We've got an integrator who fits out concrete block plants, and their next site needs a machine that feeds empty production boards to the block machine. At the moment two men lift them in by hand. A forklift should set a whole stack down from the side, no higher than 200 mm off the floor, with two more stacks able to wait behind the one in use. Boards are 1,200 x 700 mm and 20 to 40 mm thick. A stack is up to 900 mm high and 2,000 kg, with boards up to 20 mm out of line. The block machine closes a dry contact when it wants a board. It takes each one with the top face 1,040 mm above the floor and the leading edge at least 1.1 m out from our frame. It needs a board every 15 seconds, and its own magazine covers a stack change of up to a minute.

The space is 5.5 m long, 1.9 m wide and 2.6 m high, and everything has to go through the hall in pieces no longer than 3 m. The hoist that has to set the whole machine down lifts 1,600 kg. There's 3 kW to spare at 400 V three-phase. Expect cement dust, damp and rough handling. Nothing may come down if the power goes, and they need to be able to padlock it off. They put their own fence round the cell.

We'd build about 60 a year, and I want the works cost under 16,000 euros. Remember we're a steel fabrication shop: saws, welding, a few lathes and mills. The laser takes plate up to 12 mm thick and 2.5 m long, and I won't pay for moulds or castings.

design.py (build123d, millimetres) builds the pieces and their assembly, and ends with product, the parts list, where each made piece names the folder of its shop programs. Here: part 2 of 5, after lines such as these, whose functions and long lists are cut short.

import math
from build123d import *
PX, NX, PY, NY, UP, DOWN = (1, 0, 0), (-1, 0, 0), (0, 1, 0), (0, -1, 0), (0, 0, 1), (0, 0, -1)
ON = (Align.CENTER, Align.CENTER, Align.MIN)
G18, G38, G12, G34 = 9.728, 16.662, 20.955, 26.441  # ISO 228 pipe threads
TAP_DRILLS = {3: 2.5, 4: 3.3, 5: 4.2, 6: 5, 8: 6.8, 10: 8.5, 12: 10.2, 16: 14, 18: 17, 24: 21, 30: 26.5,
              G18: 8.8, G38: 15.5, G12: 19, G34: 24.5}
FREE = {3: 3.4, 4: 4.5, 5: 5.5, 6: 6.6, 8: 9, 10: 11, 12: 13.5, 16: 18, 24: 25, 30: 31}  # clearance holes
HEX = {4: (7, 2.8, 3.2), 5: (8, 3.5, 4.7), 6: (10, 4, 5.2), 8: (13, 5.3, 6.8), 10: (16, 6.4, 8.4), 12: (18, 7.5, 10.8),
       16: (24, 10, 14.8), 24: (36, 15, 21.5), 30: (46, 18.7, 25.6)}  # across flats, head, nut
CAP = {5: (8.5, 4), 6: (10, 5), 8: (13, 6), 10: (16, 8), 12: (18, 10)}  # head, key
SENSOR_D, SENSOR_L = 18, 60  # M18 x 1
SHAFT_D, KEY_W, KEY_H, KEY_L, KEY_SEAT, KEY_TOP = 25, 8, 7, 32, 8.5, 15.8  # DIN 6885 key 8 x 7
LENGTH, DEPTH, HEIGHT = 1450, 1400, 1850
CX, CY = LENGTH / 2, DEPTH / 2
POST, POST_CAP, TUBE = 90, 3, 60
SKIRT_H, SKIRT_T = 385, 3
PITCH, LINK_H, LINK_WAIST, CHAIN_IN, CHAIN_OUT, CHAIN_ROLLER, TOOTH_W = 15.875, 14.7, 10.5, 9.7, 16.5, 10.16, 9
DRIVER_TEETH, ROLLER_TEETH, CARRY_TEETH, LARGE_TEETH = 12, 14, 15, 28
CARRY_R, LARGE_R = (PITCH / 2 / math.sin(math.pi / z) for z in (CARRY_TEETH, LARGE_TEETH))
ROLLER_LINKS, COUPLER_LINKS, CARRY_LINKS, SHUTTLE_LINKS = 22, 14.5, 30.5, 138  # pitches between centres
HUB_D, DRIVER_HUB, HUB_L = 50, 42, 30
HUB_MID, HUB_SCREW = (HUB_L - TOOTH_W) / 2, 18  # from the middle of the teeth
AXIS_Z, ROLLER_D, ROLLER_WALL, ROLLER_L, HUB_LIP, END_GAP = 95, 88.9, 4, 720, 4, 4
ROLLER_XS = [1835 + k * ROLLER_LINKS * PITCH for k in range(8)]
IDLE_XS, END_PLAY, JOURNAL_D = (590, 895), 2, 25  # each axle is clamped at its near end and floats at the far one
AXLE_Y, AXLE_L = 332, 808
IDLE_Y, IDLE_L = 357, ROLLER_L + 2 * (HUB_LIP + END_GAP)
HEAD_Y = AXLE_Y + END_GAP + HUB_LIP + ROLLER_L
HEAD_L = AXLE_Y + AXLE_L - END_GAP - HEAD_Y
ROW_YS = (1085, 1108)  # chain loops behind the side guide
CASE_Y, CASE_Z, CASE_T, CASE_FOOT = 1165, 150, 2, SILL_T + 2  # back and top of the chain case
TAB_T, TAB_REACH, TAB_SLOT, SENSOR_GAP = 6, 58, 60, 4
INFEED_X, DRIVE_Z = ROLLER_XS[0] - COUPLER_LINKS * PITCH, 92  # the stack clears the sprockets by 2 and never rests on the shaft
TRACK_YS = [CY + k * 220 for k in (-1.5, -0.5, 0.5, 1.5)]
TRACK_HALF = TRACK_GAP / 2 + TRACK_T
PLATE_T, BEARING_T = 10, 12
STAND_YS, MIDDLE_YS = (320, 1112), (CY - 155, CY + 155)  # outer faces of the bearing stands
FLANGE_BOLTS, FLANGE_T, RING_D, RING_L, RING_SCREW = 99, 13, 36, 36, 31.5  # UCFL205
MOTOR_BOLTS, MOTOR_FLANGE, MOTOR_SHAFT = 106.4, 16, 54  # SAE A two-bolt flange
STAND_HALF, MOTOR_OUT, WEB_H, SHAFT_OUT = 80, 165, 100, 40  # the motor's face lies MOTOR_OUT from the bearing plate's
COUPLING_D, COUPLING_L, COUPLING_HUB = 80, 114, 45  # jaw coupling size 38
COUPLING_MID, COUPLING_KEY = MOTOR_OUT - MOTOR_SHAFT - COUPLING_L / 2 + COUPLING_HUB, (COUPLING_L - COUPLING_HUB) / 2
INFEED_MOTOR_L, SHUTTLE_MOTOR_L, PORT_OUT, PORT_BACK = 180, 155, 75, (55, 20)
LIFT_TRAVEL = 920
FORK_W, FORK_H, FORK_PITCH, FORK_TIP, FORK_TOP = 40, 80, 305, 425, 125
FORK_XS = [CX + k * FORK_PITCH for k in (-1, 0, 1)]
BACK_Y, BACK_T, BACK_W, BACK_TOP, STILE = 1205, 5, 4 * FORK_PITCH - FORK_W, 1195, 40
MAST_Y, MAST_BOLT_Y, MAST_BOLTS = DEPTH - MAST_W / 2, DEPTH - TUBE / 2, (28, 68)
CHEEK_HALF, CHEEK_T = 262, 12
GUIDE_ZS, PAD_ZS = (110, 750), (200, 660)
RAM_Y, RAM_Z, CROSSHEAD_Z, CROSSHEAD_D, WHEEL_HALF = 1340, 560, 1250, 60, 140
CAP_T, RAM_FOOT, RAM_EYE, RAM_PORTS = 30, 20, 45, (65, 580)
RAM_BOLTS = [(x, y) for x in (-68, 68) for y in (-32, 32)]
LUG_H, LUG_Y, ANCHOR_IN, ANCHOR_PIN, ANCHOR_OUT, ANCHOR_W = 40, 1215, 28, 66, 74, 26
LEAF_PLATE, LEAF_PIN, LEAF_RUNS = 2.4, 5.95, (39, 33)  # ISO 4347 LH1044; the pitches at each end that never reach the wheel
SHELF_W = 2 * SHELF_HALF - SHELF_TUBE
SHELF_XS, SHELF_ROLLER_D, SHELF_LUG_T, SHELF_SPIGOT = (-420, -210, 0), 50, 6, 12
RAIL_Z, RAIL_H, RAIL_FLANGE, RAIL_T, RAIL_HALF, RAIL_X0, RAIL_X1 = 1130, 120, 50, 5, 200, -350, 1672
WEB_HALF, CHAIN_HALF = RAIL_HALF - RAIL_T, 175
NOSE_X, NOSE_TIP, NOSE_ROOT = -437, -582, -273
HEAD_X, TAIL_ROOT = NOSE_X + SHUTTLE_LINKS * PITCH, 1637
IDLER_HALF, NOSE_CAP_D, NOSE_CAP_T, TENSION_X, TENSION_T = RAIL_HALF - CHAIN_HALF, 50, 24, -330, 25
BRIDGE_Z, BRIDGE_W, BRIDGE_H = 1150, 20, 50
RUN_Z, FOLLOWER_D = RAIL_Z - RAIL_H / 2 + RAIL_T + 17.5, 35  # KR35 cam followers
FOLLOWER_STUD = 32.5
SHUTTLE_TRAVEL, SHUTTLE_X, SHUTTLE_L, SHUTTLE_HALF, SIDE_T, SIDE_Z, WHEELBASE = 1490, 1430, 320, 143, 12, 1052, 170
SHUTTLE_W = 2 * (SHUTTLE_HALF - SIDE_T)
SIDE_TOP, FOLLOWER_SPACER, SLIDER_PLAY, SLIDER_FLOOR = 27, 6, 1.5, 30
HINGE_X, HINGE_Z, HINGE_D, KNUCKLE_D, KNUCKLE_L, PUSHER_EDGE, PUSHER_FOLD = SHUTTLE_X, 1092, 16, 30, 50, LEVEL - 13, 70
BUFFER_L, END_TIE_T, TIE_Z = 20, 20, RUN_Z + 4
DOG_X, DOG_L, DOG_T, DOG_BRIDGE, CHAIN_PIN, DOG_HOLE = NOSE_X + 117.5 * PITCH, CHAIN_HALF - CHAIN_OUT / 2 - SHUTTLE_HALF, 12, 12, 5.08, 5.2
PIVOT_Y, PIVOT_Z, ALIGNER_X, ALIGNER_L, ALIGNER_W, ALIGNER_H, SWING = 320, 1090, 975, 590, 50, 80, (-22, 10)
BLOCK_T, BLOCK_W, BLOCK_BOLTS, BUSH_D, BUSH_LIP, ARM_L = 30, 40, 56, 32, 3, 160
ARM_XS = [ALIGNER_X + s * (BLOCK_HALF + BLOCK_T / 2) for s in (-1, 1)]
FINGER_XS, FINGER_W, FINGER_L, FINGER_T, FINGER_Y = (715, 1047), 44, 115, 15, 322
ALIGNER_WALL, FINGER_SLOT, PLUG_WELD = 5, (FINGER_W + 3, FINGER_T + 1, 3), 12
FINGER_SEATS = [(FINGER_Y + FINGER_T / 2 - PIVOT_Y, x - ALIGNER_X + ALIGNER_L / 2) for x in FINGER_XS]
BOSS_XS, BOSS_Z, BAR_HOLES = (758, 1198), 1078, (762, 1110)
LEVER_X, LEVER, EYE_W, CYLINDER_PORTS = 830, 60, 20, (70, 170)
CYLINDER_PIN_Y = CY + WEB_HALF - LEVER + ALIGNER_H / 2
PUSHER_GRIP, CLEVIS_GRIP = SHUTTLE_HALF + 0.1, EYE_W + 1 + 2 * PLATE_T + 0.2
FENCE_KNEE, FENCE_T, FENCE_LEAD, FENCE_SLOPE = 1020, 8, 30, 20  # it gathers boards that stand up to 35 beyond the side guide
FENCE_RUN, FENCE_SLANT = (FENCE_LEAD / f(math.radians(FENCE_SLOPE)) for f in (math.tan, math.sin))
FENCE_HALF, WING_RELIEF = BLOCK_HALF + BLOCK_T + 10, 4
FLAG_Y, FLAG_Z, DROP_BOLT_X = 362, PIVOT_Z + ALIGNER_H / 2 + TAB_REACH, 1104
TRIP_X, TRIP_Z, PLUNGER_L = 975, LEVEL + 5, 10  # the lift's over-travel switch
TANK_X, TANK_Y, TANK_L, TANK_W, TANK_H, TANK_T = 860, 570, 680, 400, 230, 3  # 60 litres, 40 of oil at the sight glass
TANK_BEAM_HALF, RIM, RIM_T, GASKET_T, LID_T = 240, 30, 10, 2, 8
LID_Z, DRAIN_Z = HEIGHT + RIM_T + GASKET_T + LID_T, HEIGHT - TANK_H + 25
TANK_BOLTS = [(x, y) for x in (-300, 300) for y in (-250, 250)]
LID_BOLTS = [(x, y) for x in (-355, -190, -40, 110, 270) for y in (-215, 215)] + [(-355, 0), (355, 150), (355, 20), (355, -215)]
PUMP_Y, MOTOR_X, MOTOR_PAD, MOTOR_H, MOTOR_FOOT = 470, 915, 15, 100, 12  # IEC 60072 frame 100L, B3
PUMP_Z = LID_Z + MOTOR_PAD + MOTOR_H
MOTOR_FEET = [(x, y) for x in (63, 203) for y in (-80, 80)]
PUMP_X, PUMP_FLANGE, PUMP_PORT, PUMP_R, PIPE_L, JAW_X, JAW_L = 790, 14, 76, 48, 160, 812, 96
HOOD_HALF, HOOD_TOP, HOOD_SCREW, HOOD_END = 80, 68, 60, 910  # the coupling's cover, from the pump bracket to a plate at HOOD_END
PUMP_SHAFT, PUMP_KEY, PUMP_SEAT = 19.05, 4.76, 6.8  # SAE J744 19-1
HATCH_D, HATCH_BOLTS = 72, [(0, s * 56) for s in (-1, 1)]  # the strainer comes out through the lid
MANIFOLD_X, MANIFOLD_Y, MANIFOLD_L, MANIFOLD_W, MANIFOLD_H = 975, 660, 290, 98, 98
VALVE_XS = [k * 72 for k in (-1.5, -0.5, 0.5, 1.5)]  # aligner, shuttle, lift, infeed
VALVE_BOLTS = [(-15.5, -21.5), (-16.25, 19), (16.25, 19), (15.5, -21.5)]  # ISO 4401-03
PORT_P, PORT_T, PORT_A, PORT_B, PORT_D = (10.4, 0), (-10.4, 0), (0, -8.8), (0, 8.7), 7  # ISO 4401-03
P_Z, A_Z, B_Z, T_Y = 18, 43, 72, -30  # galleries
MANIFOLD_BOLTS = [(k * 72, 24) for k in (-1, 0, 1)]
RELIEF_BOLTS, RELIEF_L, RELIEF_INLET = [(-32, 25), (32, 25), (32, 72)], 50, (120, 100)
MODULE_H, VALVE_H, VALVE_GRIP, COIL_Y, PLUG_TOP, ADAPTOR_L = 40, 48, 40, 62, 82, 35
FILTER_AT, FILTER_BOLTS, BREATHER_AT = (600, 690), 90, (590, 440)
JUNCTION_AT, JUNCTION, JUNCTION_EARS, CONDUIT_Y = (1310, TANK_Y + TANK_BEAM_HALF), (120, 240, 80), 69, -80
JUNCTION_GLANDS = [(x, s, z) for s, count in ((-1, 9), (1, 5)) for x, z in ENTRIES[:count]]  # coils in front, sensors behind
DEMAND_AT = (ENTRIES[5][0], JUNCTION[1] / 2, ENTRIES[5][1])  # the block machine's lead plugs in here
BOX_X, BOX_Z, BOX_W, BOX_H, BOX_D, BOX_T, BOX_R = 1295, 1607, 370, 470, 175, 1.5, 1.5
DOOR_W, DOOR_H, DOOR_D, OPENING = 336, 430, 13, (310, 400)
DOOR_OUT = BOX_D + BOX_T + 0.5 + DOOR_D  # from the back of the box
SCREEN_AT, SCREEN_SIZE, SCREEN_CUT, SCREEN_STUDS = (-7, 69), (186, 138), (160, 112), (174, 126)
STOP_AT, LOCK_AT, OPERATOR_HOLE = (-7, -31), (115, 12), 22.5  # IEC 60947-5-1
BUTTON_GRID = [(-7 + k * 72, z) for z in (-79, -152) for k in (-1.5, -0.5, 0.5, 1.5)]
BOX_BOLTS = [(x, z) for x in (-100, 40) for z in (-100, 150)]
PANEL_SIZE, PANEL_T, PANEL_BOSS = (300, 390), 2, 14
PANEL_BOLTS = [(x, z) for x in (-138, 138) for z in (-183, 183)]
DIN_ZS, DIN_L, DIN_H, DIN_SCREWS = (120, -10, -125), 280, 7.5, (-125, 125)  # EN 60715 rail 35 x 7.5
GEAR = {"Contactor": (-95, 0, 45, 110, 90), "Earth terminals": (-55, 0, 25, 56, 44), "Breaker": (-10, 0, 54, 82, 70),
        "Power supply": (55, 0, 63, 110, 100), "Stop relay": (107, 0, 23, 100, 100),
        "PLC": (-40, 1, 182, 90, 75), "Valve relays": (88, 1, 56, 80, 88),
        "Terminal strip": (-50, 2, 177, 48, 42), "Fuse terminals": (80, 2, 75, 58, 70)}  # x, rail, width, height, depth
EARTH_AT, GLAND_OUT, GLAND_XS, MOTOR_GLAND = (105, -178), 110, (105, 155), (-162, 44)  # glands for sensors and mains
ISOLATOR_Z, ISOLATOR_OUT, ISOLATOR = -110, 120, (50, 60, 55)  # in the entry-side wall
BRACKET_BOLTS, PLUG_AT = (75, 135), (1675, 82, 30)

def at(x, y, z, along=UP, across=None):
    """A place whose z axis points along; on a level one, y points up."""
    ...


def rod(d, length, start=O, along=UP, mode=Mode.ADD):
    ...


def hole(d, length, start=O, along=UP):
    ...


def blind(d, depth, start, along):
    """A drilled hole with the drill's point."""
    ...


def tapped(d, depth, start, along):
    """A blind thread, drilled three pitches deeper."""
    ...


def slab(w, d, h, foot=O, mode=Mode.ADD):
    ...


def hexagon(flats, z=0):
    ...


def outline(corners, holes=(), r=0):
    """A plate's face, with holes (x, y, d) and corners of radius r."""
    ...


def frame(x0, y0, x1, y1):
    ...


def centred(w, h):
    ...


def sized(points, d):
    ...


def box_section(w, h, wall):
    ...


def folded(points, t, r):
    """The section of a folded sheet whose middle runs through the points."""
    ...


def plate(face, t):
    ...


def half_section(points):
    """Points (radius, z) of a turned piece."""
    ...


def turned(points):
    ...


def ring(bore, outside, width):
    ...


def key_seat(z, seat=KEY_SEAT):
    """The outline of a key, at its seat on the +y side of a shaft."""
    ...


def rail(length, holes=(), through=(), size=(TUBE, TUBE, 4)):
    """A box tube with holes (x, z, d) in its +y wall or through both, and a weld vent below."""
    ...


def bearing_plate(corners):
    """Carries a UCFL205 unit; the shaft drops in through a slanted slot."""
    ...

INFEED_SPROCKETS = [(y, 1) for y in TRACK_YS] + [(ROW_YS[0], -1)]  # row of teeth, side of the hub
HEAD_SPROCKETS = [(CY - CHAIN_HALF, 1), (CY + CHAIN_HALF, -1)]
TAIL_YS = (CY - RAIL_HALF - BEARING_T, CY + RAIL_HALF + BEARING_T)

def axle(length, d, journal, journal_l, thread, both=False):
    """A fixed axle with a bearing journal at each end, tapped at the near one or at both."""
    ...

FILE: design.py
def make_tail_plate():
    x, h = TAIL_ROOT - HEAD_X, RAIL_H / 2 - 8
    return bearing_plate([(x, -h), (-60, -h - 8), (-35, -72), (STAND_HALF, -72), (STAND_HALF, 72), (-35, 72), (-60, h + 8), (x, h)])


def make_tension_block():
    with BuildPart() as p:
        slab(30, 40, TENSION_T)
        hole(12, TENSION_T, (NOSE_CAP_T / 2 - 15 + 2, 0, 0))
    return p.part


def make_chain_clip():
    """Keeps the chain's upper run on its rail."""
    return plate(outline([(-22, 0), (22, 0), (22, 40), (10, 58), (-10, 58), (-22, 40)], r=3), TAB_T)


def make_nose_axle():
    inset = RAIL_HALF + BEARING_T - 1
    return axle(2 * inset, 30, 24.96, inset - CHAIN_HALF + IDLER_HALF, 12, both=True)


def make_nose_cap():
    r, t = NOSE_CAP_D / 2, NOSE_CAP_T
    return turned([(6.75, 0), (r, 0), (r, t - 2), (r - 2, t), (10, t), (10, t - 13), (6.75, t - 13)])


def make_shuttle_side():
    holes = [(s * WHEELBASE / 2, RUN_Z, 16) for s in (-1, 1)] + [(HINGE_X - SHUTTLE_X, HINGE_Z, HINGE_D + 0.5)]
    holes += [(s * (SHUTTLE_L - STILE) / 2, RUN_Z, 8) for s in (-1, 1)]
    return plate(outline(frame(-SHUTTLE_L / 2, SIDE_Z - RUN_Z, SHUTTLE_L / 2, SIDE_TOP), [(x, z - RUN_Z, d) for x, z, d in holes], r=4), SIDE_T)


def make_slider():  # guides the shuttle on the rail's web
    top = WEB_HALF - SLIDER_PLAY - SHUTTLE_HALF
    return turned([(4.5, 0), (12, 0), (12, top - 1.5), (10.5, top), (7, top), (7, SLIDER_FLOOR), (4.5, SLIDER_FLOOR)])


def make_shuttle_tube():
    return rail(SHUTTLE_W, size=(STILE, STILE, 3))


def make_pusher_stop():
    return plate(outline(centred(30, 16)), SHUTTLE_W)


def make_chain_dog():
    """The long pins of the chain's connecting link pass through its bridge."""
    corners = [(30, 0), (30, DOG_L), (-30, DOG_L), (-30, 0), (-18, 0), (-18, DOG_L - DOG_BRIDGE), (18, DOG_L - DOG_BRIDGE), (18, 0)]
    with BuildPart() as p:
        extrude(Plane.XZ * outline(corners), DOG_T / 2, both=True)
        for s in (-1, 1):
            hole(DOG_HOLE, DOG_L, (s * PITCH / 2, 0, 0))
    return p.part


def make_pusher():
    return plate(outline(frame(1 - SHUTTLE_W / 2, PUSHER_EDGE - HINGE_Z, SHUTTLE_W / 2 - 1, -KNUCKLE_D / 2), r=2), PLATE_T)


def make_knuckle():
    with BuildPart() as p:
        rod(KNUCKLE_D, KNUCKLE_L)
        hole(HINGE_D + 0.5, KNUCKLE_L)
        chamfer(p.edges().filter_by(GeomType.CIRCLE), 0.5)
    return p.part


def pin_end(r, z):
    """Points of a pin's end, with the groove for a DIN 6799 clip 12 at z."""
    return [(r, z), (6, z), (6, z + 1.35), (r, z + 1.35), (r, z + 4), (r - 1, z + 5), (0, z + 5)]


def make_pusher_pin():
    end = pin_end(HINGE_D / 2, PUSHER_GRIP)
    return turned([(r, -z) for r, z in end[::-1]] + end)


def make_clevis_pin():
    r = HINGE_D / 2 - 0.04
    return turned([(0, -5), (10, -5), (11, -4), (11, 0), (r, 0), *pin_end(r, CLEVIS_GRIP)])


# Aligner

def make_arm():
    with BuildPart() as p:
        slab(BLOCK_T, ALIGNER_H, ARM_L)
        for s in (-1, 1):
            tapped(10, 20, (0, s * BLOCK_BOLTS / 2, ARM_L), DOWN)
    return p.part


def make_arm_gusset():
    return plate(outline([(0, 0), (-260, 0), (-260, -12), (-12, 15 - ARM_L), (0, 15 - ARM_L)]), TAB_T)


def make_arm_knee():  # leads the arm's pull up to the bridge
    h = BRIDGE_Z + BRIDGE_H / 2 - PIVOT_Z - ALIGNER_H / 2
    return plate(outline([(0, 0), (60, 0), (60, 8), (8, h), (0, h)]), BEARING_T)


def make_pivot_block():
    with BuildPart() as p:
        Box(BLOCK_T, BLOCK_W, ALIGNER_H)
        hole(BUSH_D, BLOCK_T, (-BLOCK_T / 2, 0, 0), PX)
        for s in (-1, 1):
            hole(FREE[10], BLOCK_W, (0, -BLOCK_W / 2, s * BLOCK_BOLTS / 2), PY)
    return p.part


def make_pivot_bush():
    r, bore = BUSH_D / 2 + 0.025, SHAFT_D / 2
    return turned([(bore + 0.5, -BUSH_LIP), (19, -BUSH_LIP), (19, 0), (r, 0), (r, BLOCK_T - 3), (r - 0.5, BLOCK_T - 2),
                   (bore, BLOCK_T - 2), (bore, 0.5 - BUSH_LIP)])


def make_aligner_bar():
    with BuildPart() as p:
        extrude(box_section(ALIGNER_W, ALIGNER_H, ALIGNER_WALL), ALIGNER_L)
        with BuildSketch(Plane.XZ):  # each finger passes through the lower wall and is plug welded to the upper one
            with Locations(*FINGER_SEATS):
                RectangleRounded(*FINGER_SLOT, rotation=90)
        extrude(amount=ALIGNER_H / 2, mode=Mode.SUBTRACT)
        for x, z in FINGER_SEATS:
            hole(PLUG_WELD, ALIGNER_WALL, (x, ALIGNER_H / 2, z), NY)
        for x in BAR_HOLES:
            hole(9, ALIGNER_WALL, (-ALIGNER_W / 2, 28, x - ALIGNER_X + ALIGNER_L / 2), PX)
        hole(8, ALIGNER_WALL, (0, -ALIGNER_H / 2, DROP_BOLT_X - ALIGNER_X + ALIGNER_L / 2), PY)
    return p.part


def make_bar_end():
    return plate(outline(centred(ALIGNER_W, ALIGNER_H), [(0, 0, SHAFT_D + 0.1)], r=1.5 * ALIGNER_WALL), PLATE_T)


def make_trunnion():  # welded from behind, with a fillet of 7, before its end plate closes the bar
    with BuildPart() as p:
        rod(SHAFT_D - 0.2, 50)
        chamfer(p.edges().filter_by(GeomType.CIRCLE), 1)
    return p.part


def make_bar_boss():
    return turned([(0, 0), (15, 0), (15, 11), (12, 14), (0, 14)])


def make_finger():
    w, top = FINGER_W / 2, ALIGNER_H - ALIGNER_WALL
    corners = [(-w, top), (-w, 22 - FINGER_L), (-10, -FINGER_L), (10, -FINGER_L), (w, 22 - FINGER_L), (w, top)]
    return plate(outline(corners, [(0, 18 - FINGER_L, 13)], r=2), FINGER_T)


def make_finger_pad():  # it presses only on boards that the fence backs
    return plate(outline(frame(-18, -44, 18, -4), r=4), 12)


def make_clevis_lug():
    """The lever on the bar, and the cylinder's anchor on the far rail."""
    with BuildPart() as p:
        with BuildSketch():
            Circle(19)
            Rectangle(38, LEVER - ALIGNER_H / 2, align=(Align.CENTER, Align.MAX))
            Circle(HINGE_D / 2 + 0.25, mode=Mode.SUBTRACT)
        extrude(amount=PLATE_T)
    return p.part


def make_aligner_flag():
    return plate(outline(frame(-14, 0, 14, 78), r=2), TAB_T)


def make_sensor_tab():
    return plate(outline(frame(-18, -TAB_REACH, 18, 22), [(0, 0, SENSOR_D)], r=3), TAB_T)


def make_slotted_tab():  # sets where an axis stops
    w = TAB_SLOT / 2 + 18
    with BuildPart() as p:
        extrude(outline(frame(-w, -TAB_REACH, w, 22), r=3), TAB_T, dir=UP)
        with BuildSketch():
            SlotCenterToCenter(TAB_SLOT, SENSOR_D + 0.4)
        extrude(amount=TAB_T, mode=Mode.SUBTRACT)
    return p.part


def make_fence():  # its flared foot leads the rising boards in
    w, t, knee = FENCE_HALF, FENCE_T, FENCE_KNEE - PIVOT_Z
    foot = (knee - FENCE_RUN, t / 2 + FENCE_LEAD)
    mitre = outline([(0, t), (-2 * FENCE_RUN, t), (-2 * FENCE_RUN, -2 * FENCE_SLANT - WING_RELIEF), (0, -WING_RELIEF)])
    with BuildPart() as p:
        extrude(Plane.YZ * folded([(ALIGNER_H / 2 + 8, t / 2), (knee, t / 2), foot], t, t), w, both=True)
        with BuildSketch():  # the forks rise into these notches
            with Locations(*[(ALIGNER_X - x, FORK_TOP + LIFT_TRAVEL + 6 - PIVOT_Z) for x in FORK_XS[1:]]):
                RectangleRounded(FORK_W + 16, 2 * FORK_H, 5, align=(Align.CENTER, Align.MAX))
            with GridLocations(ARM_XS[1] - ARM_XS[0], BLOCK_BOLTS, 2, 2):
                Circle(6)
            with Locations((FENCE_RUN - w, TRIP_Z - PIVOT_Z)):  # the wing's seat
                RectangleRounded(2 * FENCE_RUN, TRIP_Z - FENCE_KNEE, WING_RELIEF, align=(Align.MAX, Align.MAX))
        extrude(amount=2 * t + FENCE_LEAD, mode=Mode.SUBTRACT)
        extrude(Pos(FENCE_RUN - w, knee, t / 2) * Rot(-FENCE_SLOPE, 0, 0) * mitre, t, both=True, mode=Mode.SUBTRACT)
    return p.part


def make_fence_wing():  # leads the top boards of an arriving stack onto the fence; its seams are dressed flush
    top, hip = TRIP_Z - WING_RELIEF - FENCE_KNEE, -WING_RELIEF / 2
    return plate(outline([(0, hip), (FENCE_SLANT, hip - FENCE_RUN), (FENCE_SLANT, top), (0, top)], r=1), FENCE_T)


# Power unit

def make_tank_shell():
    w, z = (TANK_W - TANK_T) / 2, TANK_T / 2 - TANK_H
    with BuildPart() as p:
        extrude(Plane.YZ * folded([(-w, 0), (-w, z), (w, z), (w, 0)], TANK_T, TANK_T), TANK_L / 2 - RIM_T, both=True)
    return p.part


def make_tank_end():  # with ports for the drain plug or thermostat, and the sight glass
    with BuildPart() as p:
        with BuildSketch() as s:
            Rectangle(TANK_W, TANK_H, align=(Align.CENTER, Align.MAX))
            fillet(s.vertices().group_by(Axis.Y)[0], 2 * TANK_T)
            with Locations((0, DRAIN_Z - HEIGHT), (0, -70)):
                Circle(G12 / 2, mode=Mode.SUBTRACT)
        extrude(amount=RIM_T)
    return p.part


def make_baffle():
    w, z = TANK_W / 2 - TANK_T, TANK_T - TANK_H
    return plate(outline([(-w, z + 50), (50 - w, z), (w - 50, z), (w, z + 50), (w, -60), (-w, -60)]), TANK_T)


def lid_face(d):
    return outline(centred(TANK_L + 2 * RIM, TANK_W + 2 * RIM), sized(LID_BOLTS, d), r=10)


def tank_mouth():
    return outline(centred(TANK_L - 20, TANK_W - 20), r=10)


def make_tank_rim():
    with BuildPart() as p:
        extrude(lid_face(8), RIM_T, dir=UP)
        for x, y in TANK_BOLTS:
            extrude(outline(frame(x - 25, y - 26, x + 25, y + 26), [(x, y, 10)], r=5), RIM_T, dir=UP)
        extrude(tank_mouth(), RIM_T, dir=UP, mode=Mode.SUBTRACT)
    return p.part


def make_tank_gasket():
    with BuildPart() as p:
        extrude(lid_face(10), GASKET_T, dir=UP)
        extrude(tank_mouth(), GASKET_T, dir=UP, mode=Mode.SUBTRACT)
    return p.part


def make_tank_lid():
    holes = [(PUMP_X - PUMP_PORT, PUMP_Y, HATCH_D), (*FILTER_AT, 66), (*BREATHER_AT, G34)]
    holes += [(FILTER_AT[0] + s * FILTER_BOLTS / 2, FILTER_AT[1], 8) for s in (-1, 1)]
    holes += [(MANIFOLD_X + x, MANIFOLD_Y + y, 10) for x, y in MANIFOLD_BOLTS]
    holes += [(PUMP_X - PUMP_PORT + x, PUMP_Y + y, 8) for x, y in HATCH_BOLTS]
    with BuildPart() as p:
        extrude(lid_face(10), LID_T, dir=UP)
        for x, y, d in holes:
            hole(d, LID_T, (x - TANK_X, y - TANK_Y, 0))
    return p.part


def hatch_face(d):
    return outline(centred(100, 140), [(0, 0, d), *sized(HATCH_BOLTS, FREE[8])], r=20)


def make_suction_cover():
    return plate(hatch_face(32), LID_T)


def make_suction_gasket():
    return plate(hatch_face(HATCH_D), GASKET_T)


def make_motor_pad():
    with BuildPart() as p:
        slab(40, MOTOR_PAD, 200, (0, 0, 33))
        for x, _ in MOTOR_FEET[::2]:
            hole(10, MOTOR_PAD, (0, MOTOR_PAD / 2, x), NY)
    return p.part


def lid_bracket(holes):
    """Stands on the tank lid; the coupling's cover is screwed to its top edge."""
    with BuildPart() as p:
        extrude(outline(frame(-HOOD_HALF, LID_Z - PUMP_Z, HOOD_HALF, HOOD_TOP), holes, r=3), BEARING_T, dir=UP)
        for s in (-1, 1):
            tapped(5, 12, (s * HOOD_SCREW, HOOD_TOP, BEARING_T / 2), NY)
    return p.part


def make_pump_bracket():
    return lid_bracket([(0, 0, 83)] + [(s * MOTOR_BOLTS / 2, 0, 10) for s in (-1, 1)])  # SAE A


def make_coupling_plate():  # the coupling passes through it with the motor
    return lid_bracket([(0, 0, 106)])


def make_coupling_cover():
    t, length = CASE_T, HOOD_END + BEARING_T - PUMP_X
    x, top, foot = HOOD_HALF + 0.2 + t / 2, HOOD_TOP + t / 2, LID_Z - PUMP_Z + 2
    with BuildPart() as p:
        extrude(folded([(-x, foot), (-x, top), (x, top), (x, foot)], t, t), length, dir=UP)
        for s in (-1, 1):
            for z in (BEARING_T / 2, length - BEARING_T / 2):
                hole(6, t, (s * HOOD_SCREW, HOOD_TOP, z), PY)
    return p.part


def manifold_bores():
    """Start, direction, drill, depth, thread and its depth."""
    top, end, side = MANIFOLD_H, MANIFOLD_L / 2, MANIFOLD_W / 2
    bores = [((s * end, y, z), (-s, 0, 0), 19, end + 2, G12, 16) for y, z in ((0, P_Z), (T_Y, B_Z)) for s in (-1, 1)]
    for x in VALVE_XS:
        for (dx, dy), z in ((PORT_P, P_Z), (PORT_T, B_Z), (PORT_A, A_Z), (PORT_B, B_Z)):
            bores.append(((x + dx, dy, top), DOWN, PORT_D, top - z, None, 0))
        for (_, dy), z in ((PORT_A, A_Z), (PORT_B, B_Z)):
            bores += [((x, side, z), NY, TAP_DRILLS[G38], 19, G38, 14.5), ((x, side, z), NY, 8, side - dy + 4, None, 0)]
        bores.append(((x + PORT_T[0], -side, B_Z), PY, TAP_DRILLS[G18], side + 4, G18, 9))
        bores += [((x + dx, dy, top), DOWN, TAP_DRILLS[5], 14, 5, 11.5) for dx, dy in VALVE_BOLTS]
    bores += [((x, y, top), DOWN, FREE[10], top + 2, None, 0) for x, y in MANIFOLD_BOLTS]
    return bores + [((-end, y, z), PX, TAP_DRILLS[8], 17, 8, 13) for y, z in RELIEF_BOLTS]


def make_manifold():
    with BuildPart() as p:
        slab(MANIFOLD_L, MANIFOLD_W, MANIFOLD_H)
        for start, along, d, depth, thread, thread_l in manifold_bores():
            blind(d, depth, start, along)
            if thread:
                hole(thread, thread_l, start, along)
    return p.part


# Control box

def make_box_shell():
    w, t = (BOX_W - BOX_T) / 2, BOX_T
    with BuildPart() as p:
        extrude(Plane.XZ * folded([(-w, BOX_D), (-w, t / 2), (w, t / 2), (w, BOX_D)], t, BOX_R), BOX_H / 2 - t, both=True)
        for x, y in BOX_BOLTS:
            hole(7.5, t, (x, y, 0))
        hole(25.5, t, (*MOTOR_GLAND, 0))
        hole(OPERATOR_HOLE, t, (BOX_W / 2, ISOLATOR_Z, ISOLATOR_OUT), NX)
    return p.part


def box_end(holes):
    with BuildPart() as p:
        extrude(outline(frame(-BOX_W / 2, -BOX_D, BOX_W / 2, 0), holes), BOX_T, dir=UP)
        fillet(p.edges().filter_by(Axis.Z).group_by(Axis.Y)[-1], BOX_R + BOX_T)
    return p.part


def make_box_top():
    return box_end([(0, -GLAND_OUT, 25.5)])


def make_box_floor():
    return box_end([(x, -GLAND_OUT, 25.5) for x in GLAND_XS] + [(0, -GLAND_OUT, OPERATOR_HOLE)] + [(x, -55, 8) for x in BRACKET_BOLTS])


def make_box_front():
    with BuildPart() as p:
        with BuildSketch():
            Rectangle(BOX_W, BOX_H)
            RectangleRounded(*OPENING, 4, mode=Mode.SUBTRACT)
        extrude(amount=BOX_T)
    return p.part


def make_front_skirt():
    holes = [(BOX_X + x - CX, BOX_Z + z - HEIGHT + SKIRT_H / 2, d) for x, z, d in (*sized(BOX_BOLTS, FREE[6]), (*MOTOR_GLAND, 38))]
    return plate(outline(centred(LENGTH + 2 * SKIRT_T, SKIRT_H), holes), SKIRT_T)


def make_door():
    t, corner = BOX_T, BOX_T + BOX_R
    with BuildPart() as p:
        for plane, w, h in ((Plane.XZ, DOOR_W, DOOR_H), (Plane.YZ, DOOR_H, DOOR_W)):
            x = (w - t) / 2
            extrude(plane * folded([(-x, -DOOR_D), (-x, -t / 2), (x, -t / 2), (x, -DOOR_D)], t, BOX_R), h / 2 - corner - t, both=True)
        with BuildSketch():
            with Locations(*BUTTON_GRID, STOP_AT, LOCK_AT):
                Circle(OPERATOR_HOLE / 2)
            with Locations(SCREEN_AT):
                RectangleRounded(*SCREEN_CUT, 1)
                with GridLocations(*SCREEN_STUDS, 2, 2):
                    Circle(FREE[4] / 2)
        extrude(amount=-t, mode=Mode.SUBTRACT)
    return p.part


def make_latch_tongue():
    with BuildPart() as p:
        extrude(outline(frame(-11, -10, 46, 10), r=5), 3, dir=UP)
        slab(8.2, 8.2, 3, mode=Mode.SUBTRACT)
    return p.part


def make_panel_boss():
    return ring(6, 16, PANEL_BOSS)


def make_gear_panel():
    holes = sized(PANEL_BOLTS, 8) + [(x, z, FREE[4]) for x in DIN_SCREWS for z in DIN_ZS] + [(*EARTH_AT, FREE[5])]
    return plate(outline(centred(*PANEL_SIZE), holes, r=4), PANEL_T)


# Standard parts

def hex_bolt(d, length):
    with BuildPart() as p:
        extrude(hexagon(HEX[d][0]), HEX[d][1])
        rod(d, length, along=DOWN)
    return p.part


def nut(d, flats=None, height=None):
    with BuildPart() as p:
        extrude(hexagon(flats or HEX[d][0]), height or HEX[d][2])
        hole(d, height or HEX[d][2])
    return p.part


def lock_nut(d, height):
    with BuildPart() as p:
        extrude(hexagon(HEX[d][0]), HEX[d][2])
        rod(0.9 * HEX[d][0], height)
        hole(d, height)
    return p.part


def cap_screw(d, length):
    with BuildPart() as p:
        rod(CAP[d][0], d)
        rod(d, length, along=DOWN)
        extrude(hexagon(CAP[d][1], 0.45 * d), d, mode=Mode.SUBTRACT)
    return p.part


def pan_screw(d, length):
    head, height = {4: (8, 3.1), 5: (9.5, 3.7)}[d]
    with BuildPart() as p:
        rod(head, height)
        fillet(p.edges().sort_by(Axis.Z)[-1], height / 2)
        rod(d, length, along=DOWN)
    return p.part


def set_screw(d, length):
    with BuildPart() as p:
        rod(d, length, along=DOWN)
        chamfer(p.edges().sort_by(Axis.Z)[0], 0.6)
        extrude(hexagon(d / 2), -d / 2, mode=Mode.SUBTRACT)
    return p.part


def make_key():
    with BuildPart() as p:
        with BuildSketch():
            SlotOverall(KEY_L, KEY_W, rotation=90)
        extrude(amount=KEY_H)
    return p.part


def e_clip(groove, outside, t):
    with BuildPart() as p:
        rod(outside, t)
        hole(groove, t)
        slab(outside, 0.85 * groove, t, (outside / 2, 0, 0), Mode.SUBTRACT)
    return p.part


def make_circlip():
    with BuildPart() as p:
        rod(36, 1.5)
        hole(28.6, 1.5)
        slab(10, 3, 1.5, (16, 0, 0), Mode.SUBTRACT)
    return p.part


def threaded_rod(d, length):
    with BuildPart() as p:
        rod(d, length, along=DOWN)
    return p.part


def make_lead_gland():
    with BuildPart() as p:
        revolve(half_section([(0, -8), (6, -8), (6, 5.5), (8.4, 5.5), (8.4, 16), (6, 22), (0, 22)]), Axis.Z)
        extrude(hexagon(15), 3.5)
        hole(6, 30, (0, 0, -8))
    return p.part


# Bought units

def pitch_radius(teeth):
    return PITCH / 2 / math.sin(math.pi / teeth)


def tooth_ring(teeth, z, keyed=False):
    """A 10B sprocket's face, with a gap on +y, or a tooth if the keyway lies there."""
    r, seat = pitch_radius(teeth), CHAIN_ROLLER / 2 + 0.1
    with BuildSketch(Plane.XY.offset(z - TOOTH_W / 2)) as s:
        Circle(r + 3.5)
        with PolarLocations(r, teeth, start_angle=90 + keyed * 180 / teeth):
            Circle(seat, mode=Mode.SUBTRACT)
            Polygon((-1.5, -4.9), (5, -8), (5, 8), (-1.5, 4.9), align=None, mode=Mode.SUBTRACT)
    return s.sketch


def sprocket(teeth, hub=HUB_D):
    with BuildPart() as p:
        extrude(tooth_ring(teeth, 0, teeth < LARGE_TEETH), TOOTH_W)
        rod(hub, HUB_L, (0, 0, -TOOTH_W / 2))
        hole(SHAFT_D, HUB_L, (0, 0, -TOOTH_W / 2))
        slab(KEY_W, KEY_TOP, HUB_L, (0, KEY_TOP / 2, -TOOTH_W / 2), Mode.SUBTRACT)
        hole(8, hub / 2 - KEY_TOP, (0, hub / 2, HUB_SCREW), NY)
    return p.part


def make_coupling():
    with BuildPart() as p:
        Cylinder(35, COUPLING_L)
        Cylinder(COUPLING_D / 2, 60)
        Cylinder(SHAFT_D / 2, COUPLING_L, mode=Mode.SUBTRACT)
        slab(KEY_W, KEY_TOP, COUPLING_L, (0, KEY_TOP / 2, -COUPLING_L / 2), Mode.SUBTRACT)
        for s in (-1, 1):
            hole(8, 35 - KEY_TOP, (0, 35, s * COUPLING_KEY), NY)
    return p.part


def idler(teeth, bore):
    with BuildPart() as p:
        extrude(tooth_ring(teeth, 0), TOOTH_W)
        rod(bore + 20, 16, (0, 0, -8))
        hole(bore, 16, (0, 0, -8))
    return p.part


def idler_sleeve(bore, outside, length):
    with BuildPart() as p:
        rod(outside, length, (0, 0, -length / 2))
        hole(bore, length, (0, 0, -length / 2))
    return p.part


def make_sprocket_head():  # its neck clears the chain's side plates
    r, spigot, neck, seat = ROLLER_D / 2, ROLLER_D / 2 - ROLLER_WALL - 0.15, 27, HEAD_L - 15
    with BuildPart() as p:
        revolve(half_section([(17, -12), (spigot - 1, -12), (spigot, -11), (spigot, 0), (r, 0), (r, 6), (neck, 6), (neck, seat - 3), (31, seat - 3),
                              (31, HEAD_L), (25.99, HEAD_L), (25.99, seat), (23, seat), (23, seat - 1), (17, seat - 1)]), Axis.Z)
        for y in ROW_YS:
            extrude(tooth_ring(ROLLER_TEETH, y - HEAD_Y), TOOTH_W)
        hole(34, HEAD_L)
    return p.part


def chain(teeth, links, far_teeth=None, drop=0, rise=0):
    """A closed 10B-1 chain round two sprockets, one at the origin and one on +x and drop lower; a rail lifts its upper run by rise."""
    far_teeth = far_teeth or teeth
    r, far_r, span, count = pitch_radius(teeth), pitch_radius(far_teeth), links * PITCH, round(2 * links + (teeth + far_teeth) / 2)

    def point(k, out):
        k %= count
        back = k - links - far_teeth / 2
        if k <= links:
            return (k * PITCH, r + out + (far_r - drop - r) * k / links + rise * min(1, k / 3, (links - k) / 3))
        if back <= 0:
            turn = 2 * math.pi * (k - links) / far_teeth
            return (span + (far_r + out) * math.sin(turn), (far_r + out) * math.cos(turn) - drop)
        if back <= links:
            return (span - back * PITCH, (far_r + drop - r) * back / links - far_r - drop - out)
        turn = 2 * math.pi * (back - links) / teeth
        return (-(r + out) * math.sin(turn), -(r + out) * math.cos(turn))

    def edge(s):
        return Wire([Edge.make_three_point_arc(point(k - 0.5, s * LINK_WAIST / 2), point(k, s * LINK_H / 2), point(k + 0.5, s * LINK_WAIST / 2))
                     for k in range(count)])

    plates = Face(edge(1), [edge(-1)])
    with BuildPart() as p:
        for z in (-CHAIN_OUT / 2, CHAIN_IN / 2):
            extrude(Pos(0, 0, z) * plates, (CHAIN_OUT - CHAIN_IN) / 2, dir=UP)
        with Locations(*[point(k, 0) for k in range(count)]):
            Cylinder(CHAIN_ROLLER / 2, CHAIN_IN)
    return p.part


def make_shuttle_chain():
    with BuildPart() as p:
        add(chain(LARGE_TEETH, SHUTTLE_LINKS))
        with Locations(*[(DOG_X - NOSE_X + s * PITCH / 2, -LARGE_R) for s in (-1, 1)]):  # the end bushes
            Cylinder(DOG_HOLE / 2, CHAIN_OUT, mode=Mode.SUBTRACT)
    return p.part


def clip_pin(d, grip):
    """A pin along -z, with the groove for a DIN 6799 clip 4 behind the grip."""
    r, z = d / 2, -grip - 0.1
    return turned([(0, 0), (r, 0), (r, z), (2, z), (2, z - 0.74), (r, z - 0.74), (r, z - 2), (r - 0.5, z - 2.5), (0, z - 2.5)])


def make_connecting_link():
    with BuildPart() as p:
        with BuildSketch():
            SlotCenterToCenter(PITCH, LINK_H - 1)
        extrude(amount=1.6)
        with GridLocations(PITCH, 0, 2, 1):
            add(clip_pin(CHAIN_PIN, CHAIN_OUT + DOG_BRIDGE))
    return p.part


def oval_flange(bolts, middle, end, d):
    """A two-bolt flange along x."""
    a = math.acos((middle - end) / bolts)
    side = [(bolts / 2 + end / 2 * math.cos(a), end / 2 * math.sin(a)), (middle / 2 * math.cos(a), middle / 2 * math.sin(a))]
    upper = side + [(-x, y) for x, y in side[::-1]]
    with BuildSketch() as s:
        Polygon(*upper, *[(-x, -y) for x, y in upper], align=None)
        Circle(middle / 2)
        with GridLocations(bolts, 0, 2, 1):
            Circle(end / 2)
            Circle(d / 2, mode=Mode.SUBTRACT)
    return s.sketch


def make_flange_housing():
    with BuildPart() as p:
        extrude(oval_flange(FLANGE_BOLTS, 68, 31, 16), FLANGE_T)
        rod(64, 27)
        hole(RING_D + 0.1, 27)
    return p.part


def make_flange_ring():
    with BuildPart() as p:
        rod(RING_D, RING_L - 2, (0, 0, 2))
        hole(SHAFT_D, RING_L)
        hole(6, RING_D / 2, (0, RING_D / 2, RING_SCREW), NY)
    return p.part


def orbital_motor(length):
    with BuildPart() as p:
        extrude(Rot(0, 0, 90) * oval_flange(MOTOR_BOLTS, 94, 28, FREE[12]), MOTOR_FLANGE)
        rod(82.5, 6, along=DOWN)
        rod(80, length)
        fillet(p.edges().sort_by(Axis.Z)[-1], 6)
        slab(24, 50, 72, (35, 0, length - 74))
        for back in PORT_BACK:
            rod(22, PORT_OUT, (0, 0, length - back), PX)
        hole(SHAFT_D + 0.1, 36, (0, 0, -6))
    return p.part


def keyed_shaft(d, inside, outside, key):
    """A motor's shaft: it stands out along -z."""
    with BuildPart() as p:
        rod(d, inside + outside, (0, 0, -outside))
        extrude(key_seat(-key, d / 2 - 4), KEY_H, mode=Mode.SUBTRACT)
    return p.part


def make_lift_barrel():
    with BuildPart() as p:
        extrude(outline(centred(170, 98), sized(RAM_BOLTS, FREE[12]), r=8), RAM_FOOT, dir=UP)
        rod(95, 610)
        slab(56, 24, 60, (0, 52, RAM_PORTS[0] - 30))  # load-holding and hose-burst valve
        for z in RAM_PORTS:
            rod(22, 75, (0, 0, z), PY)
        hole(80, LIFT_TRAVEL / 2 + 50, (0, 0, 40))
        hole(45.1, 570, (0, 0, 40))
    return p.part


def make_lift_rod():
    eye = CROSSHEAD_Z - RAM_Z
    with BuildPart() as p:
        rod(79.9, 50, (0, 0, 40))
        rod(45, eye - 40, (0, 0, 40))
        rod(2 * RAM_EYE, 90, (-45, 0, eye), PX)
        hole(CROSSHEAD_D, 90, (-45, 0, eye), PX)
        hole(12, RAM_EYE, (0, 0, eye))
    return p.part


def make_chain_anchor():
    with BuildPart() as p:
        rod(16, ANCHOR_IN + 40, (0, 0, -ANCHOR_IN))
        slab(ANCHOR_W, 20, ANCHOR_OUT - 40, (0, 0, 40))
        for s in (-1, 1):
            slab(2 * LEAF_PLATE + 0.4, 20, 20, (2 * s * LEAF_PLATE, 0, ANCHOR_PIN - 9), Mode.SUBTRACT)
        hole(6, ANCHOR_W, (-ANCHOR_W / 2, 0, ANCHOR_PIN), PX)
    return p.part


def make_anchor_pin():
    with BuildPart() as p:
        add(clip_pin(LEAF_PIN, ANCHOR_W))
        rod(10, 2)
    return p.part


def leaf_chain(pitches):
    with BuildPart() as p:
        with BuildSketch(Plane.YZ):
            with Locations((0, (pitches + 1) * PITCH / 2)):
                Rectangle(LINK_WAIST, (pitches - 1) * PITCH)
                with GridLocations(0, PITCH, 1, pitches):
                    Circle(LINK_H / 2)
        extrude(amount=4 * LEAF_PLATE, both=True)
        with BuildSketch(*[Plane.YZ.offset(k * LEAF_PLATE) for k in (-3, 1)]):
            SlotCenterPoint((0, PITCH / 2), (0, 0), LINK_H)
            Circle(3, mode=Mode.SUBTRACT)
        extrude(amount=2 * LEAF_PLATE)
    return p.part


def make_aligner_barrel():
    with BuildPart() as p:
        rod(32, EYE_W, (-EYE_W / 2, 0, 0), PX)
        slab(EYE_W, 26, 45)
        rod(50, 145, (0, 0, 45))
        for z in CYLINDER_PORTS:
            rod(18, 48, (0, 0, z), PX)
        hole(HINGE_D, EYE_W, (-EYE_W / 2, 0, 0), PX)
        hole(40, 75, (0, 0, 80))
        hole(22.1, 110, (0, 0, 80))
    return p.part


def make_aligner_rod():
    eye = CYLINDER_PIN_Y - PIVOT_Y
    with BuildPart() as p:
        rod(39.9, 35, (0, 0, 106))
        rod(22, eye - 130, (0, 0, 106))
        slab(EYE_W, 22, 26, (0, 0, eye - 26))
        rod(32, EYE_W, (-EYE_W / 2, 0, eye), PX)
        hole(HINGE_D, EYE_W, (-EYE_W / 2, 0, eye), PX)
    return p.part


def make_follower_stud():
    with BuildPart() as p:
        rod(24, 20)
        rod(16, FOLLOWER_STUD, along=DOWN)
        extrude(hexagon(8, 14), 6, mode=Mode.SUBTRACT)
    return p.part


def make_buffer():
    with BuildPart() as p:
        rod(28, BUFFER_L)
        fillet(p.edges().sort_by(Axis.Z)[-1], 3)
        rod(8, 14, along=DOWN)
    return p.part


def make_sensor():
    with BuildPart() as p:
        rod(SENSOR_D, SENSOR_L - 10, along=DOWN)
        rod(12, SENSOR_L, along=DOWN)  # keyed M12 plug
    return p.part


def make_trip_switch():
    with BuildPart() as p:
        add(make_sensor())
        rod(8, PLUNGER_L)
        fillet(p.edges().sort_by(Axis.Z)[-1], 3)
    return p.part

def make_pump_motor():
    """Its axis is z, from the shaft's shoulder; y is up, and the terminal box stands on -x."""
    with BuildPart() as p:
        with BuildSketch(Plane.XY.offset(35)):
            Circle(82)
            with PolarLocations(88, 28):
                Rectangle(18, 4)
        extrude(amount=205)
        revolve(half_section([(0, 0), (34, 0), (38, 10), (78, 16), (90, 26), (90, 36), (0, 36)]), Axis.Z)
        rod(198, 80, (0, 0, 235))  # fan cowl
        fillet(p.edges().sort_by(Axis.Z)[-1], 28)
        with BuildSketch(Plane.XY.offset(315)):
            with PolarLocations(45, 12):
                SlotOverall(40, 9)
        extrude(amount=-4, mode=Mode.SUBTRACT)
        with Locations((0, 0, 14)):
            with PolarLocations(88, 4, start_angle=45):
                Cylinder(10, 30, align=ON)
        for s in (-1, 1):
            slab(50, MOTOR_FOOT, 176, (s * 75, MOTOR_FOOT / 2 - MOTOR_H, 45))
            slab(12, 36, 176, (s * 54, 24 - MOTOR_H, 45))
        for z, x in MOTOR_FEET:
            hole(12, MOTOR_FOOT, (x, -MOTOR_H, z), PY)
            hole(30, 45, (x, MOTOR_FOOT - MOTOR_H, z), PY)
        for size, out in (((96, 112), 128), ((78, 92), 146)):  # terminal box and its lid
            with BuildSketch(Plane.YZ.offset(-70)):
                with Locations((15, 135)):
                    RectangleRounded(*size, 14)
            extrude(amount=70 - out)
        fillet(p.faces().sort_by(Axis.X)[0].edges(), 8)
        rod(20, 28, (0, 80, 120), PY)
        with Locations(at(0, 122, 120, PX)):
            Torus(14, 4)  # lifting eye
        hole(28.1, 230)
        hole(99, 124, (0, 0, 73))
    return p.part


def make_motor_rotor():
    with BuildPart() as p:
        add(keyed_shaft(28, 229, 60, MOTOR_X - JAW_X - JAW_L + 18))
        rod(98, 120, (0, 0, 75))
    return p.part


def make_pump():
    """Its axis is z, from the flange's face."""
    with BuildPart() as p:
        extrude(oval_flange(MOTOR_BOLTS, 100, 28, FREE[10]), PUMP_FLANGE)
        rod(82.5, 6, along=DOWN)
        rod(76, 42)
        with BuildSketch(Plane.XY.offset(42)):
            RectangleRounded(84, 2 * PUMP_R, 24)
        extrude(amount=66)
        rod(72, 122)
        fillet(p.edges().sort_by(Axis.Z)[-1], 6)
        for s in (-1, 1):
            hole(G12, 18, (0, s * PUMP_R, PUMP_PORT), (0, -s, 0))
        hole(PUMP_SHAFT + 0.1, 36, (0, 0, -6))
    return p.part


def make_pump_key():
    with BuildPart() as p:
        slab(PUMP_KEY, PUMP_KEY, 25, (0, PUMP_SEAT + PUMP_KEY / 2, -48))
    return p.part


def make_pump_shaft():
    with BuildPart() as p:
        rod(PUMP_SHAFT, 80, (0, 0, -51))
        add(make_pump_key(), mode=Mode.SUBTRACT)
    return p.part


def make_jaw_coupling():
    half = JAW_L / 2 - 6
    with BuildPart() as p:
        rod(70, JAW_L)
        rod(100, 22, (0, 0, half - 12))
        rod(100, 22, (0, 0, half + 13))
        for d, w, top, z, length in ((PUMP_SHAFT, PUMP_KEY, 11.8, 0, half), (28, KEY_W, 17.3, half, JAW_L - half)):
            hole(d, length, (0, 0, z))
            slab(w, top, length, (0, top / 2, z), Mode.SUBTRACT)
        for z in (18, JAW_L - 12):
            hole(8, 35, (0, 35, z), NY)
    return p.part


def fitting(thread, flats, length, d, bore):
    """A hose end with its adaptor: thread, hexagon and crimped ferrule."""
    with BuildPart() as p:
        rod(thread, 12, along=DOWN)
        extrude(hexagon(flats), 12)
        rod(d, length)
        hole(bore, length + 12, (0, 0, -12))
    return p.part


def plug(thread, head, depth):
    with BuildPart() as p:
        rod(thread, depth, along=DOWN)
        rod(head, 4)
        extrude(hexagon(round(thread / 2), -1), 5, mode=Mode.SUBTRACT)
    return p.part


def make_strainer():
    with BuildPart() as p:
        rod(G12, 12, along=DOWN)
        extrude(hexagon(24), 12)
        rod(22, 190)
        rod(64, 100, (0, 0, 190))
        hole(15, 280, (0, 0, -12))
    return p.part


def make_grommet():
    return turned([(11, -2), (18, -2), (18, 0), (16, 0), (16, LID_T), (20, LID_T), (20, LID_T + 3), (11, LID_T + 3)])


def make_sight_glass():
    with BuildPart() as p:
        rod(G12, 10, along=DOWN)
        extrude(hexagon(27), 8)
    return p.part


def make_oil_thermostat():
    with BuildPart() as p:
        add(make_sight_glass())
        rod(10, 40, along=DOWN)
        rod(22, 30)
    return p.part


def make_return_filter():
    with BuildPart() as p:
        extrude(oval_flange(FILTER_BOLTS, 80, 22, FREE[8]), 10)
        rod(68, 50)
        fillet(p.edges().sort_by(Axis.Z)[-1], 8)
        extrude(hexagon(24, 50), 10)
        rod(64, 160, along=DOWN)
        rod(24, 60, (0, 0, 28), PY)
    return p.part


def make_breather():
    with BuildPart() as p:
        rod(G34, 12, along=DOWN)
        rod(5, 140, along=DOWN)  # dipstick
        extrude(hexagon(32), 12)
        rod(60, 30, (0, 0, 12))
        fillet(p.edges().sort_by(Axis.Z)[-1], 8)
    return p.part


def make_relief_valve():
    """It closes the manifold's end; x runs along the manifold."""
    x, top = RELIEF_INLET
    with BuildPart() as p:
        slab(RELIEF_L, MANIFOLD_W - 6, 90, (-RELIEF_L / 2, 0, 4))
        slab(90, 40, 50, (-RELIEF_L - 45, 0, 10))
        rod(26, top - 60, (-x, 0, 60))
        slab(46, 46, 120, (-RELIEF_L / 2 - 3, 0, 94))  # pilot stage and unloading coil
        slab(30, 30, 32, (-RELIEF_L / 2 - 3, 0, 214))
        rod(22, 45, (-RELIEF_L, 0, 175), NX)
        rod(44, 20, (-RELIEF_L - 25, 0, 175), NX)
        for y, z in RELIEF_BOLTS:
            hole(FREE[8], RELIEF_L, (0, y, z), NX)
    return p.part


def valve_holes(height):
    for x, y in VALVE_BOLTS:
        hole(FREE[5], height, (x, y, 0))


def sandwich(adjusters):
    """An ISO 4401-03 module with adjusting screws at the ends named."""
    with BuildPart() as p:
        slab(46, 96, MODULE_H)
        for way in adjusters:
            rod(22, 70, (0, 0, MODULE_H / 2), way)
        valve_holes(MODULE_H)
        for x, y in (PORT_P, PORT_T, PORT_A, PORT_B):
            hole(PORT_D, MODULE_H, (x, y, 0))
    return p.part


def make_valve():
    with BuildPart() as p:
        slab(46, 74, VALVE_H)
        rod(44, 190, (0, -95, 25), PY)
        rod(26, 212, (0, -106, 25), PY)
        for s in (-1, 1):  # EN 175301-803 plugs
            slab(28, 28, PLUG_TOP - 40, (0, s * COIL_Y, 40))
        valve_holes(VALVE_H)
        for x, y in VALVE_BOLTS:
            hole(9.5, VALVE_H, (x, y, VALVE_GRIP))
    return p.part


def make_test_point():  # takes the fitter's gauge
    with BuildPart() as p:
        rod(G12, 12, along=DOWN)
        extrude(hexagon(27), 14)
        rod(20, 40)
    return p.part


def junction_entries():
    """Mouth, way in and thread of each cable entry."""
    return [((x, s * JUNCTION[1] / 2, z), (0, -s, 0), 12) for x, s, z in JUNCTION_GLANDS] + [((0, CONDUIT_Y, 0), UP, 25), (DEMAND_AT, NY, 12)]


def make_junction_box():
    w, d, h = JUNCTION
    with BuildPart() as p:
        extrude(outline(centred(2 * JUNCTION_EARS + 16, 20), [(s * JUNCTION_EARS, 0, FREE[6]) for s in (-1, 1)], r=5), 4, dir=UP)
        extrude(outline(centred(w, d), r=5), h, dir=UP)
        for mouth, way, size in junction_entries():
            hole(size, 14, mouth, way)
    return p.part


def make_demand_socket():  # IEC 61076-2-101
    with BuildPart() as p:
        rod(12, 8, along=DOWN)
        extrude(hexagon(15), 5)
        rod(14, 18)
    return p.part


def make_din_rail():
    half = [(12.5, 1), (12.5, DIN_H), (17.5, DIN_H), (17.5, DIN_H - 1), (13.5, DIN_H - 1), (13.5, 0)]
    with BuildPart() as p:
        extrude(Plane.YZ * outline(half + [(-y, z) for y, z in half[::-1]]), DIN_L / 2, both=True)
        for x in DIN_SCREWS:
            hole(5, 1, (x, 0, 0))
    return p.part


def switchgear(name):
    """A case with terminal shoulders, whose foot hooks over a 35 rail."""
    w, h, d = GEAR[name][2:]
    with BuildPart() as p:
        slab(w, h, 0.7 * d, (0, 0, 4))
        slab(w, h / 2, d, (0, 0, 4))
        slab(w, 34, DIN_H, mode=Mode.SUBTRACT)
        slab(w, 35, 1, (0, 0, DIN_H - 1), Mode.SUBTRACT)
    return p.part


def make_touch_panel():
    with BuildPart() as p:
        extrude(outline(centred(*SCREEN_SIZE), r=5), 6, dir=UP)
        slab(146, 92, 1.5, (0, 6, 4.5), Mode.SUBTRACT)
        slab(SCREEN_CUT[0] - 2, SCREEN_CUT[1] - 2, 32, (0, 0, -32))
        for x, y in centred(*SCREEN_STUDS):
            rod(4, 8, (x, y, 0), DOWN)
    return p.part


def operator(kind):
    """A 22 mm operator on its legend plate."""
    with BuildPart() as p:
        rod(22, 16, along=DOWN)
        slab(30, 46, 1.5, (0, 7, 0))
        rod(29, 10)
        if kind == "button":
            rod(22, 14)
        elif kind == "selector":
            slab(8, 28, 16, (0, 0, 10))
        else:
            rod(18, 24)
            rod(42, 14, (0, 0, 22))
            fillet(p.edges().sort_by(Axis.Z)[-1], 8)
    return p.part


def make_contact_block():
    with BuildPart() as p:
        rod(32, 42)
        hole(22, 18)
    return p.part


def make_isolator():
    with BuildPart() as p:
        slab(*ISOLATOR)
        hole(22, 18)
    return p.part


def make_isolator_handle():
    with BuildPart() as p:
        rod(22, 16, along=DOWN)
        extrude(outline(centred(64, 64), r=5), 5, dir=UP)
        rod(54, 14)
        slab(14, 52, 30)
        hole(8, 14, (-7, 14, 21), PX)  # for a padlock
    return p.part


def make_buzzer():
    with BuildPart() as p:
        rod(22, 40, along=DOWN)
        rod(29, 10)
    return p.part


def make_gland():
    with BuildPart() as p:
        rod(25, 10, along=DOWN)
        extrude(hexagon(30), 6)
        rod(28, 16)
        hole(20, 26, (0, 0, -10))
    return p.part


def make_lock_housing():
    with BuildPart() as p:
        rod(22, 13, along=DOWN)
        rod(29, 13)
        hole(14.1, 18, (0, 0, -13))
        hole(20.4, 11, (0, 0, 2))
    return p.part


LATCH_IN = DOOR_OUT - BOX_D


def make_lock_core():
    with BuildPart() as p:
        rod(14, LATCH_IN + 2, (0, 0, -LATCH_IN))
        rod(20, 3, (0, 0, 2))
        rod(5, 12)  # sunk insert for a DIN 43668 double-bit key
        slab(2, 13, 11)
        slab(8, 8, 2.8, (0, 0, -LATCH_IN - 2.8))
        hole(5, 10, (0, 0, -LATCH_IN - 2.8))
    return p.part


def make_door_seal():
    w, h = OPENING
    with BuildPart() as p:
        with BuildSketch():
            Rectangle(w + 18, h + 18)
            Rectangle(w + 2, h + 2, mode=Mode.SUBTRACT)
        extrude(amount=DOOR_OUT - BOX_D - 2 * BOX_T)
    return p.part


def make_earth_stud():
    return turned([(0, 0), (3.25, 0), (3.25, 1), (2.5, 1), (2.5, 10), (0, 10)])


def make_mains_plug():  # IEC 60309, 16 A
    return turned([(0, 0), (14, 0), (14, 18), (24, 34), (30, 74), (30, 88), (28, 88), (28, 124), (25, 124), (25, 90), (0, 90)])


def make_hinge_pin():
    with BuildPart() as p:
        rod(10, 25, along=DOWN)
        slab(8, 7, 25, (0, 3.5, -25))
        rod(5, 18)
    return p.part


def make_hinge_socket():
    with BuildPart() as p:
        rod(10, 25)
        slab(12, 6, 25, (6, 0, 0))
        hole(5.1, 19)
    return p.part


def copies(piece, *places):
    return [place * piece for place in places]


def along_y(s):
    return (0, s, 0)


def along_x(s):
    return (s, 0, 0)


def key_at(x, y, z):
    return at(x, y, z + KEY_SEAT)


if __name__ == "__main__":
    SIDES = (-1, 1)
    TOP_Z, SKIRT_Z = HEIGHT - TUBE / 2, HEIGHT - SKIRT_H / 2
    POSTS = [(CX + sx * (LENGTH - POST) / 2, CY + sy * (DEPTH - POST) / 2) for sy in SIDES for sx in SIDES]
    ROLLERS = [(x, AXLE_Y, AXLE_L) for x in ROLLER_XS] + [(x, IDLE_Y, IDLE_L) for x in IDLE_XS]
    AXLE_ENDS = [(x, y + length * (s > 0), s) for x, y, length in ROLLERS for s in SIDES]
    SHELF_ENDS = [(x, CY + s * SHELF_W / 2, s) for x in SHELF_XS for s in SIDES]
    STANDS = [(INFEED_X, y, DRIVE_Z, s) for faces in (STAND_YS, MIDDLE_YS) for y, s in zip(faces, SIDES)]
    TAIL_SIDES = [(y + s * TRACK_HALF, s) for y in TRACK_YS for s in SIDES]
    DRIVES = [(INFEED_X, STAND_YS, DRIVE_Z, INFEED_SPROCKETS), (HEAD_X, TAIL_YS, RAIL_Z, HEAD_SPROCKETS)]
    FLANGES = [(x, y, z, s) for x, faces, z, _ in DRIVES for y, s in zip(faces, SIDES)] + STANDS[2:]
    FLANGE_EYES = [at(x + k * FLANGE_BOLTS / 2, y + s * FLANGE_T, z, along_y(s)) for x, y, z, s in FLANGES for k in SIDES]
    DRIVE_ENDS = [(x, faces[1], z) for x, faces, z, _ in DRIVES]
    STUBS = [at(CX + s * CHEEK_HALF, MAST_Y, z, along_x(s)) for s in SIDES for z in GUIDE_ZS]
    PADS = [at(CX + s * CHEEK_HALF, MAST_Y, z, along_x(s)) for s in SIDES for z in PAD_ZS]
    WHEELS = [at(CX + s * WHEEL_HALF, RAM_Y, CROSSHEAD_Z, along_x(s)) for s in SIDES]
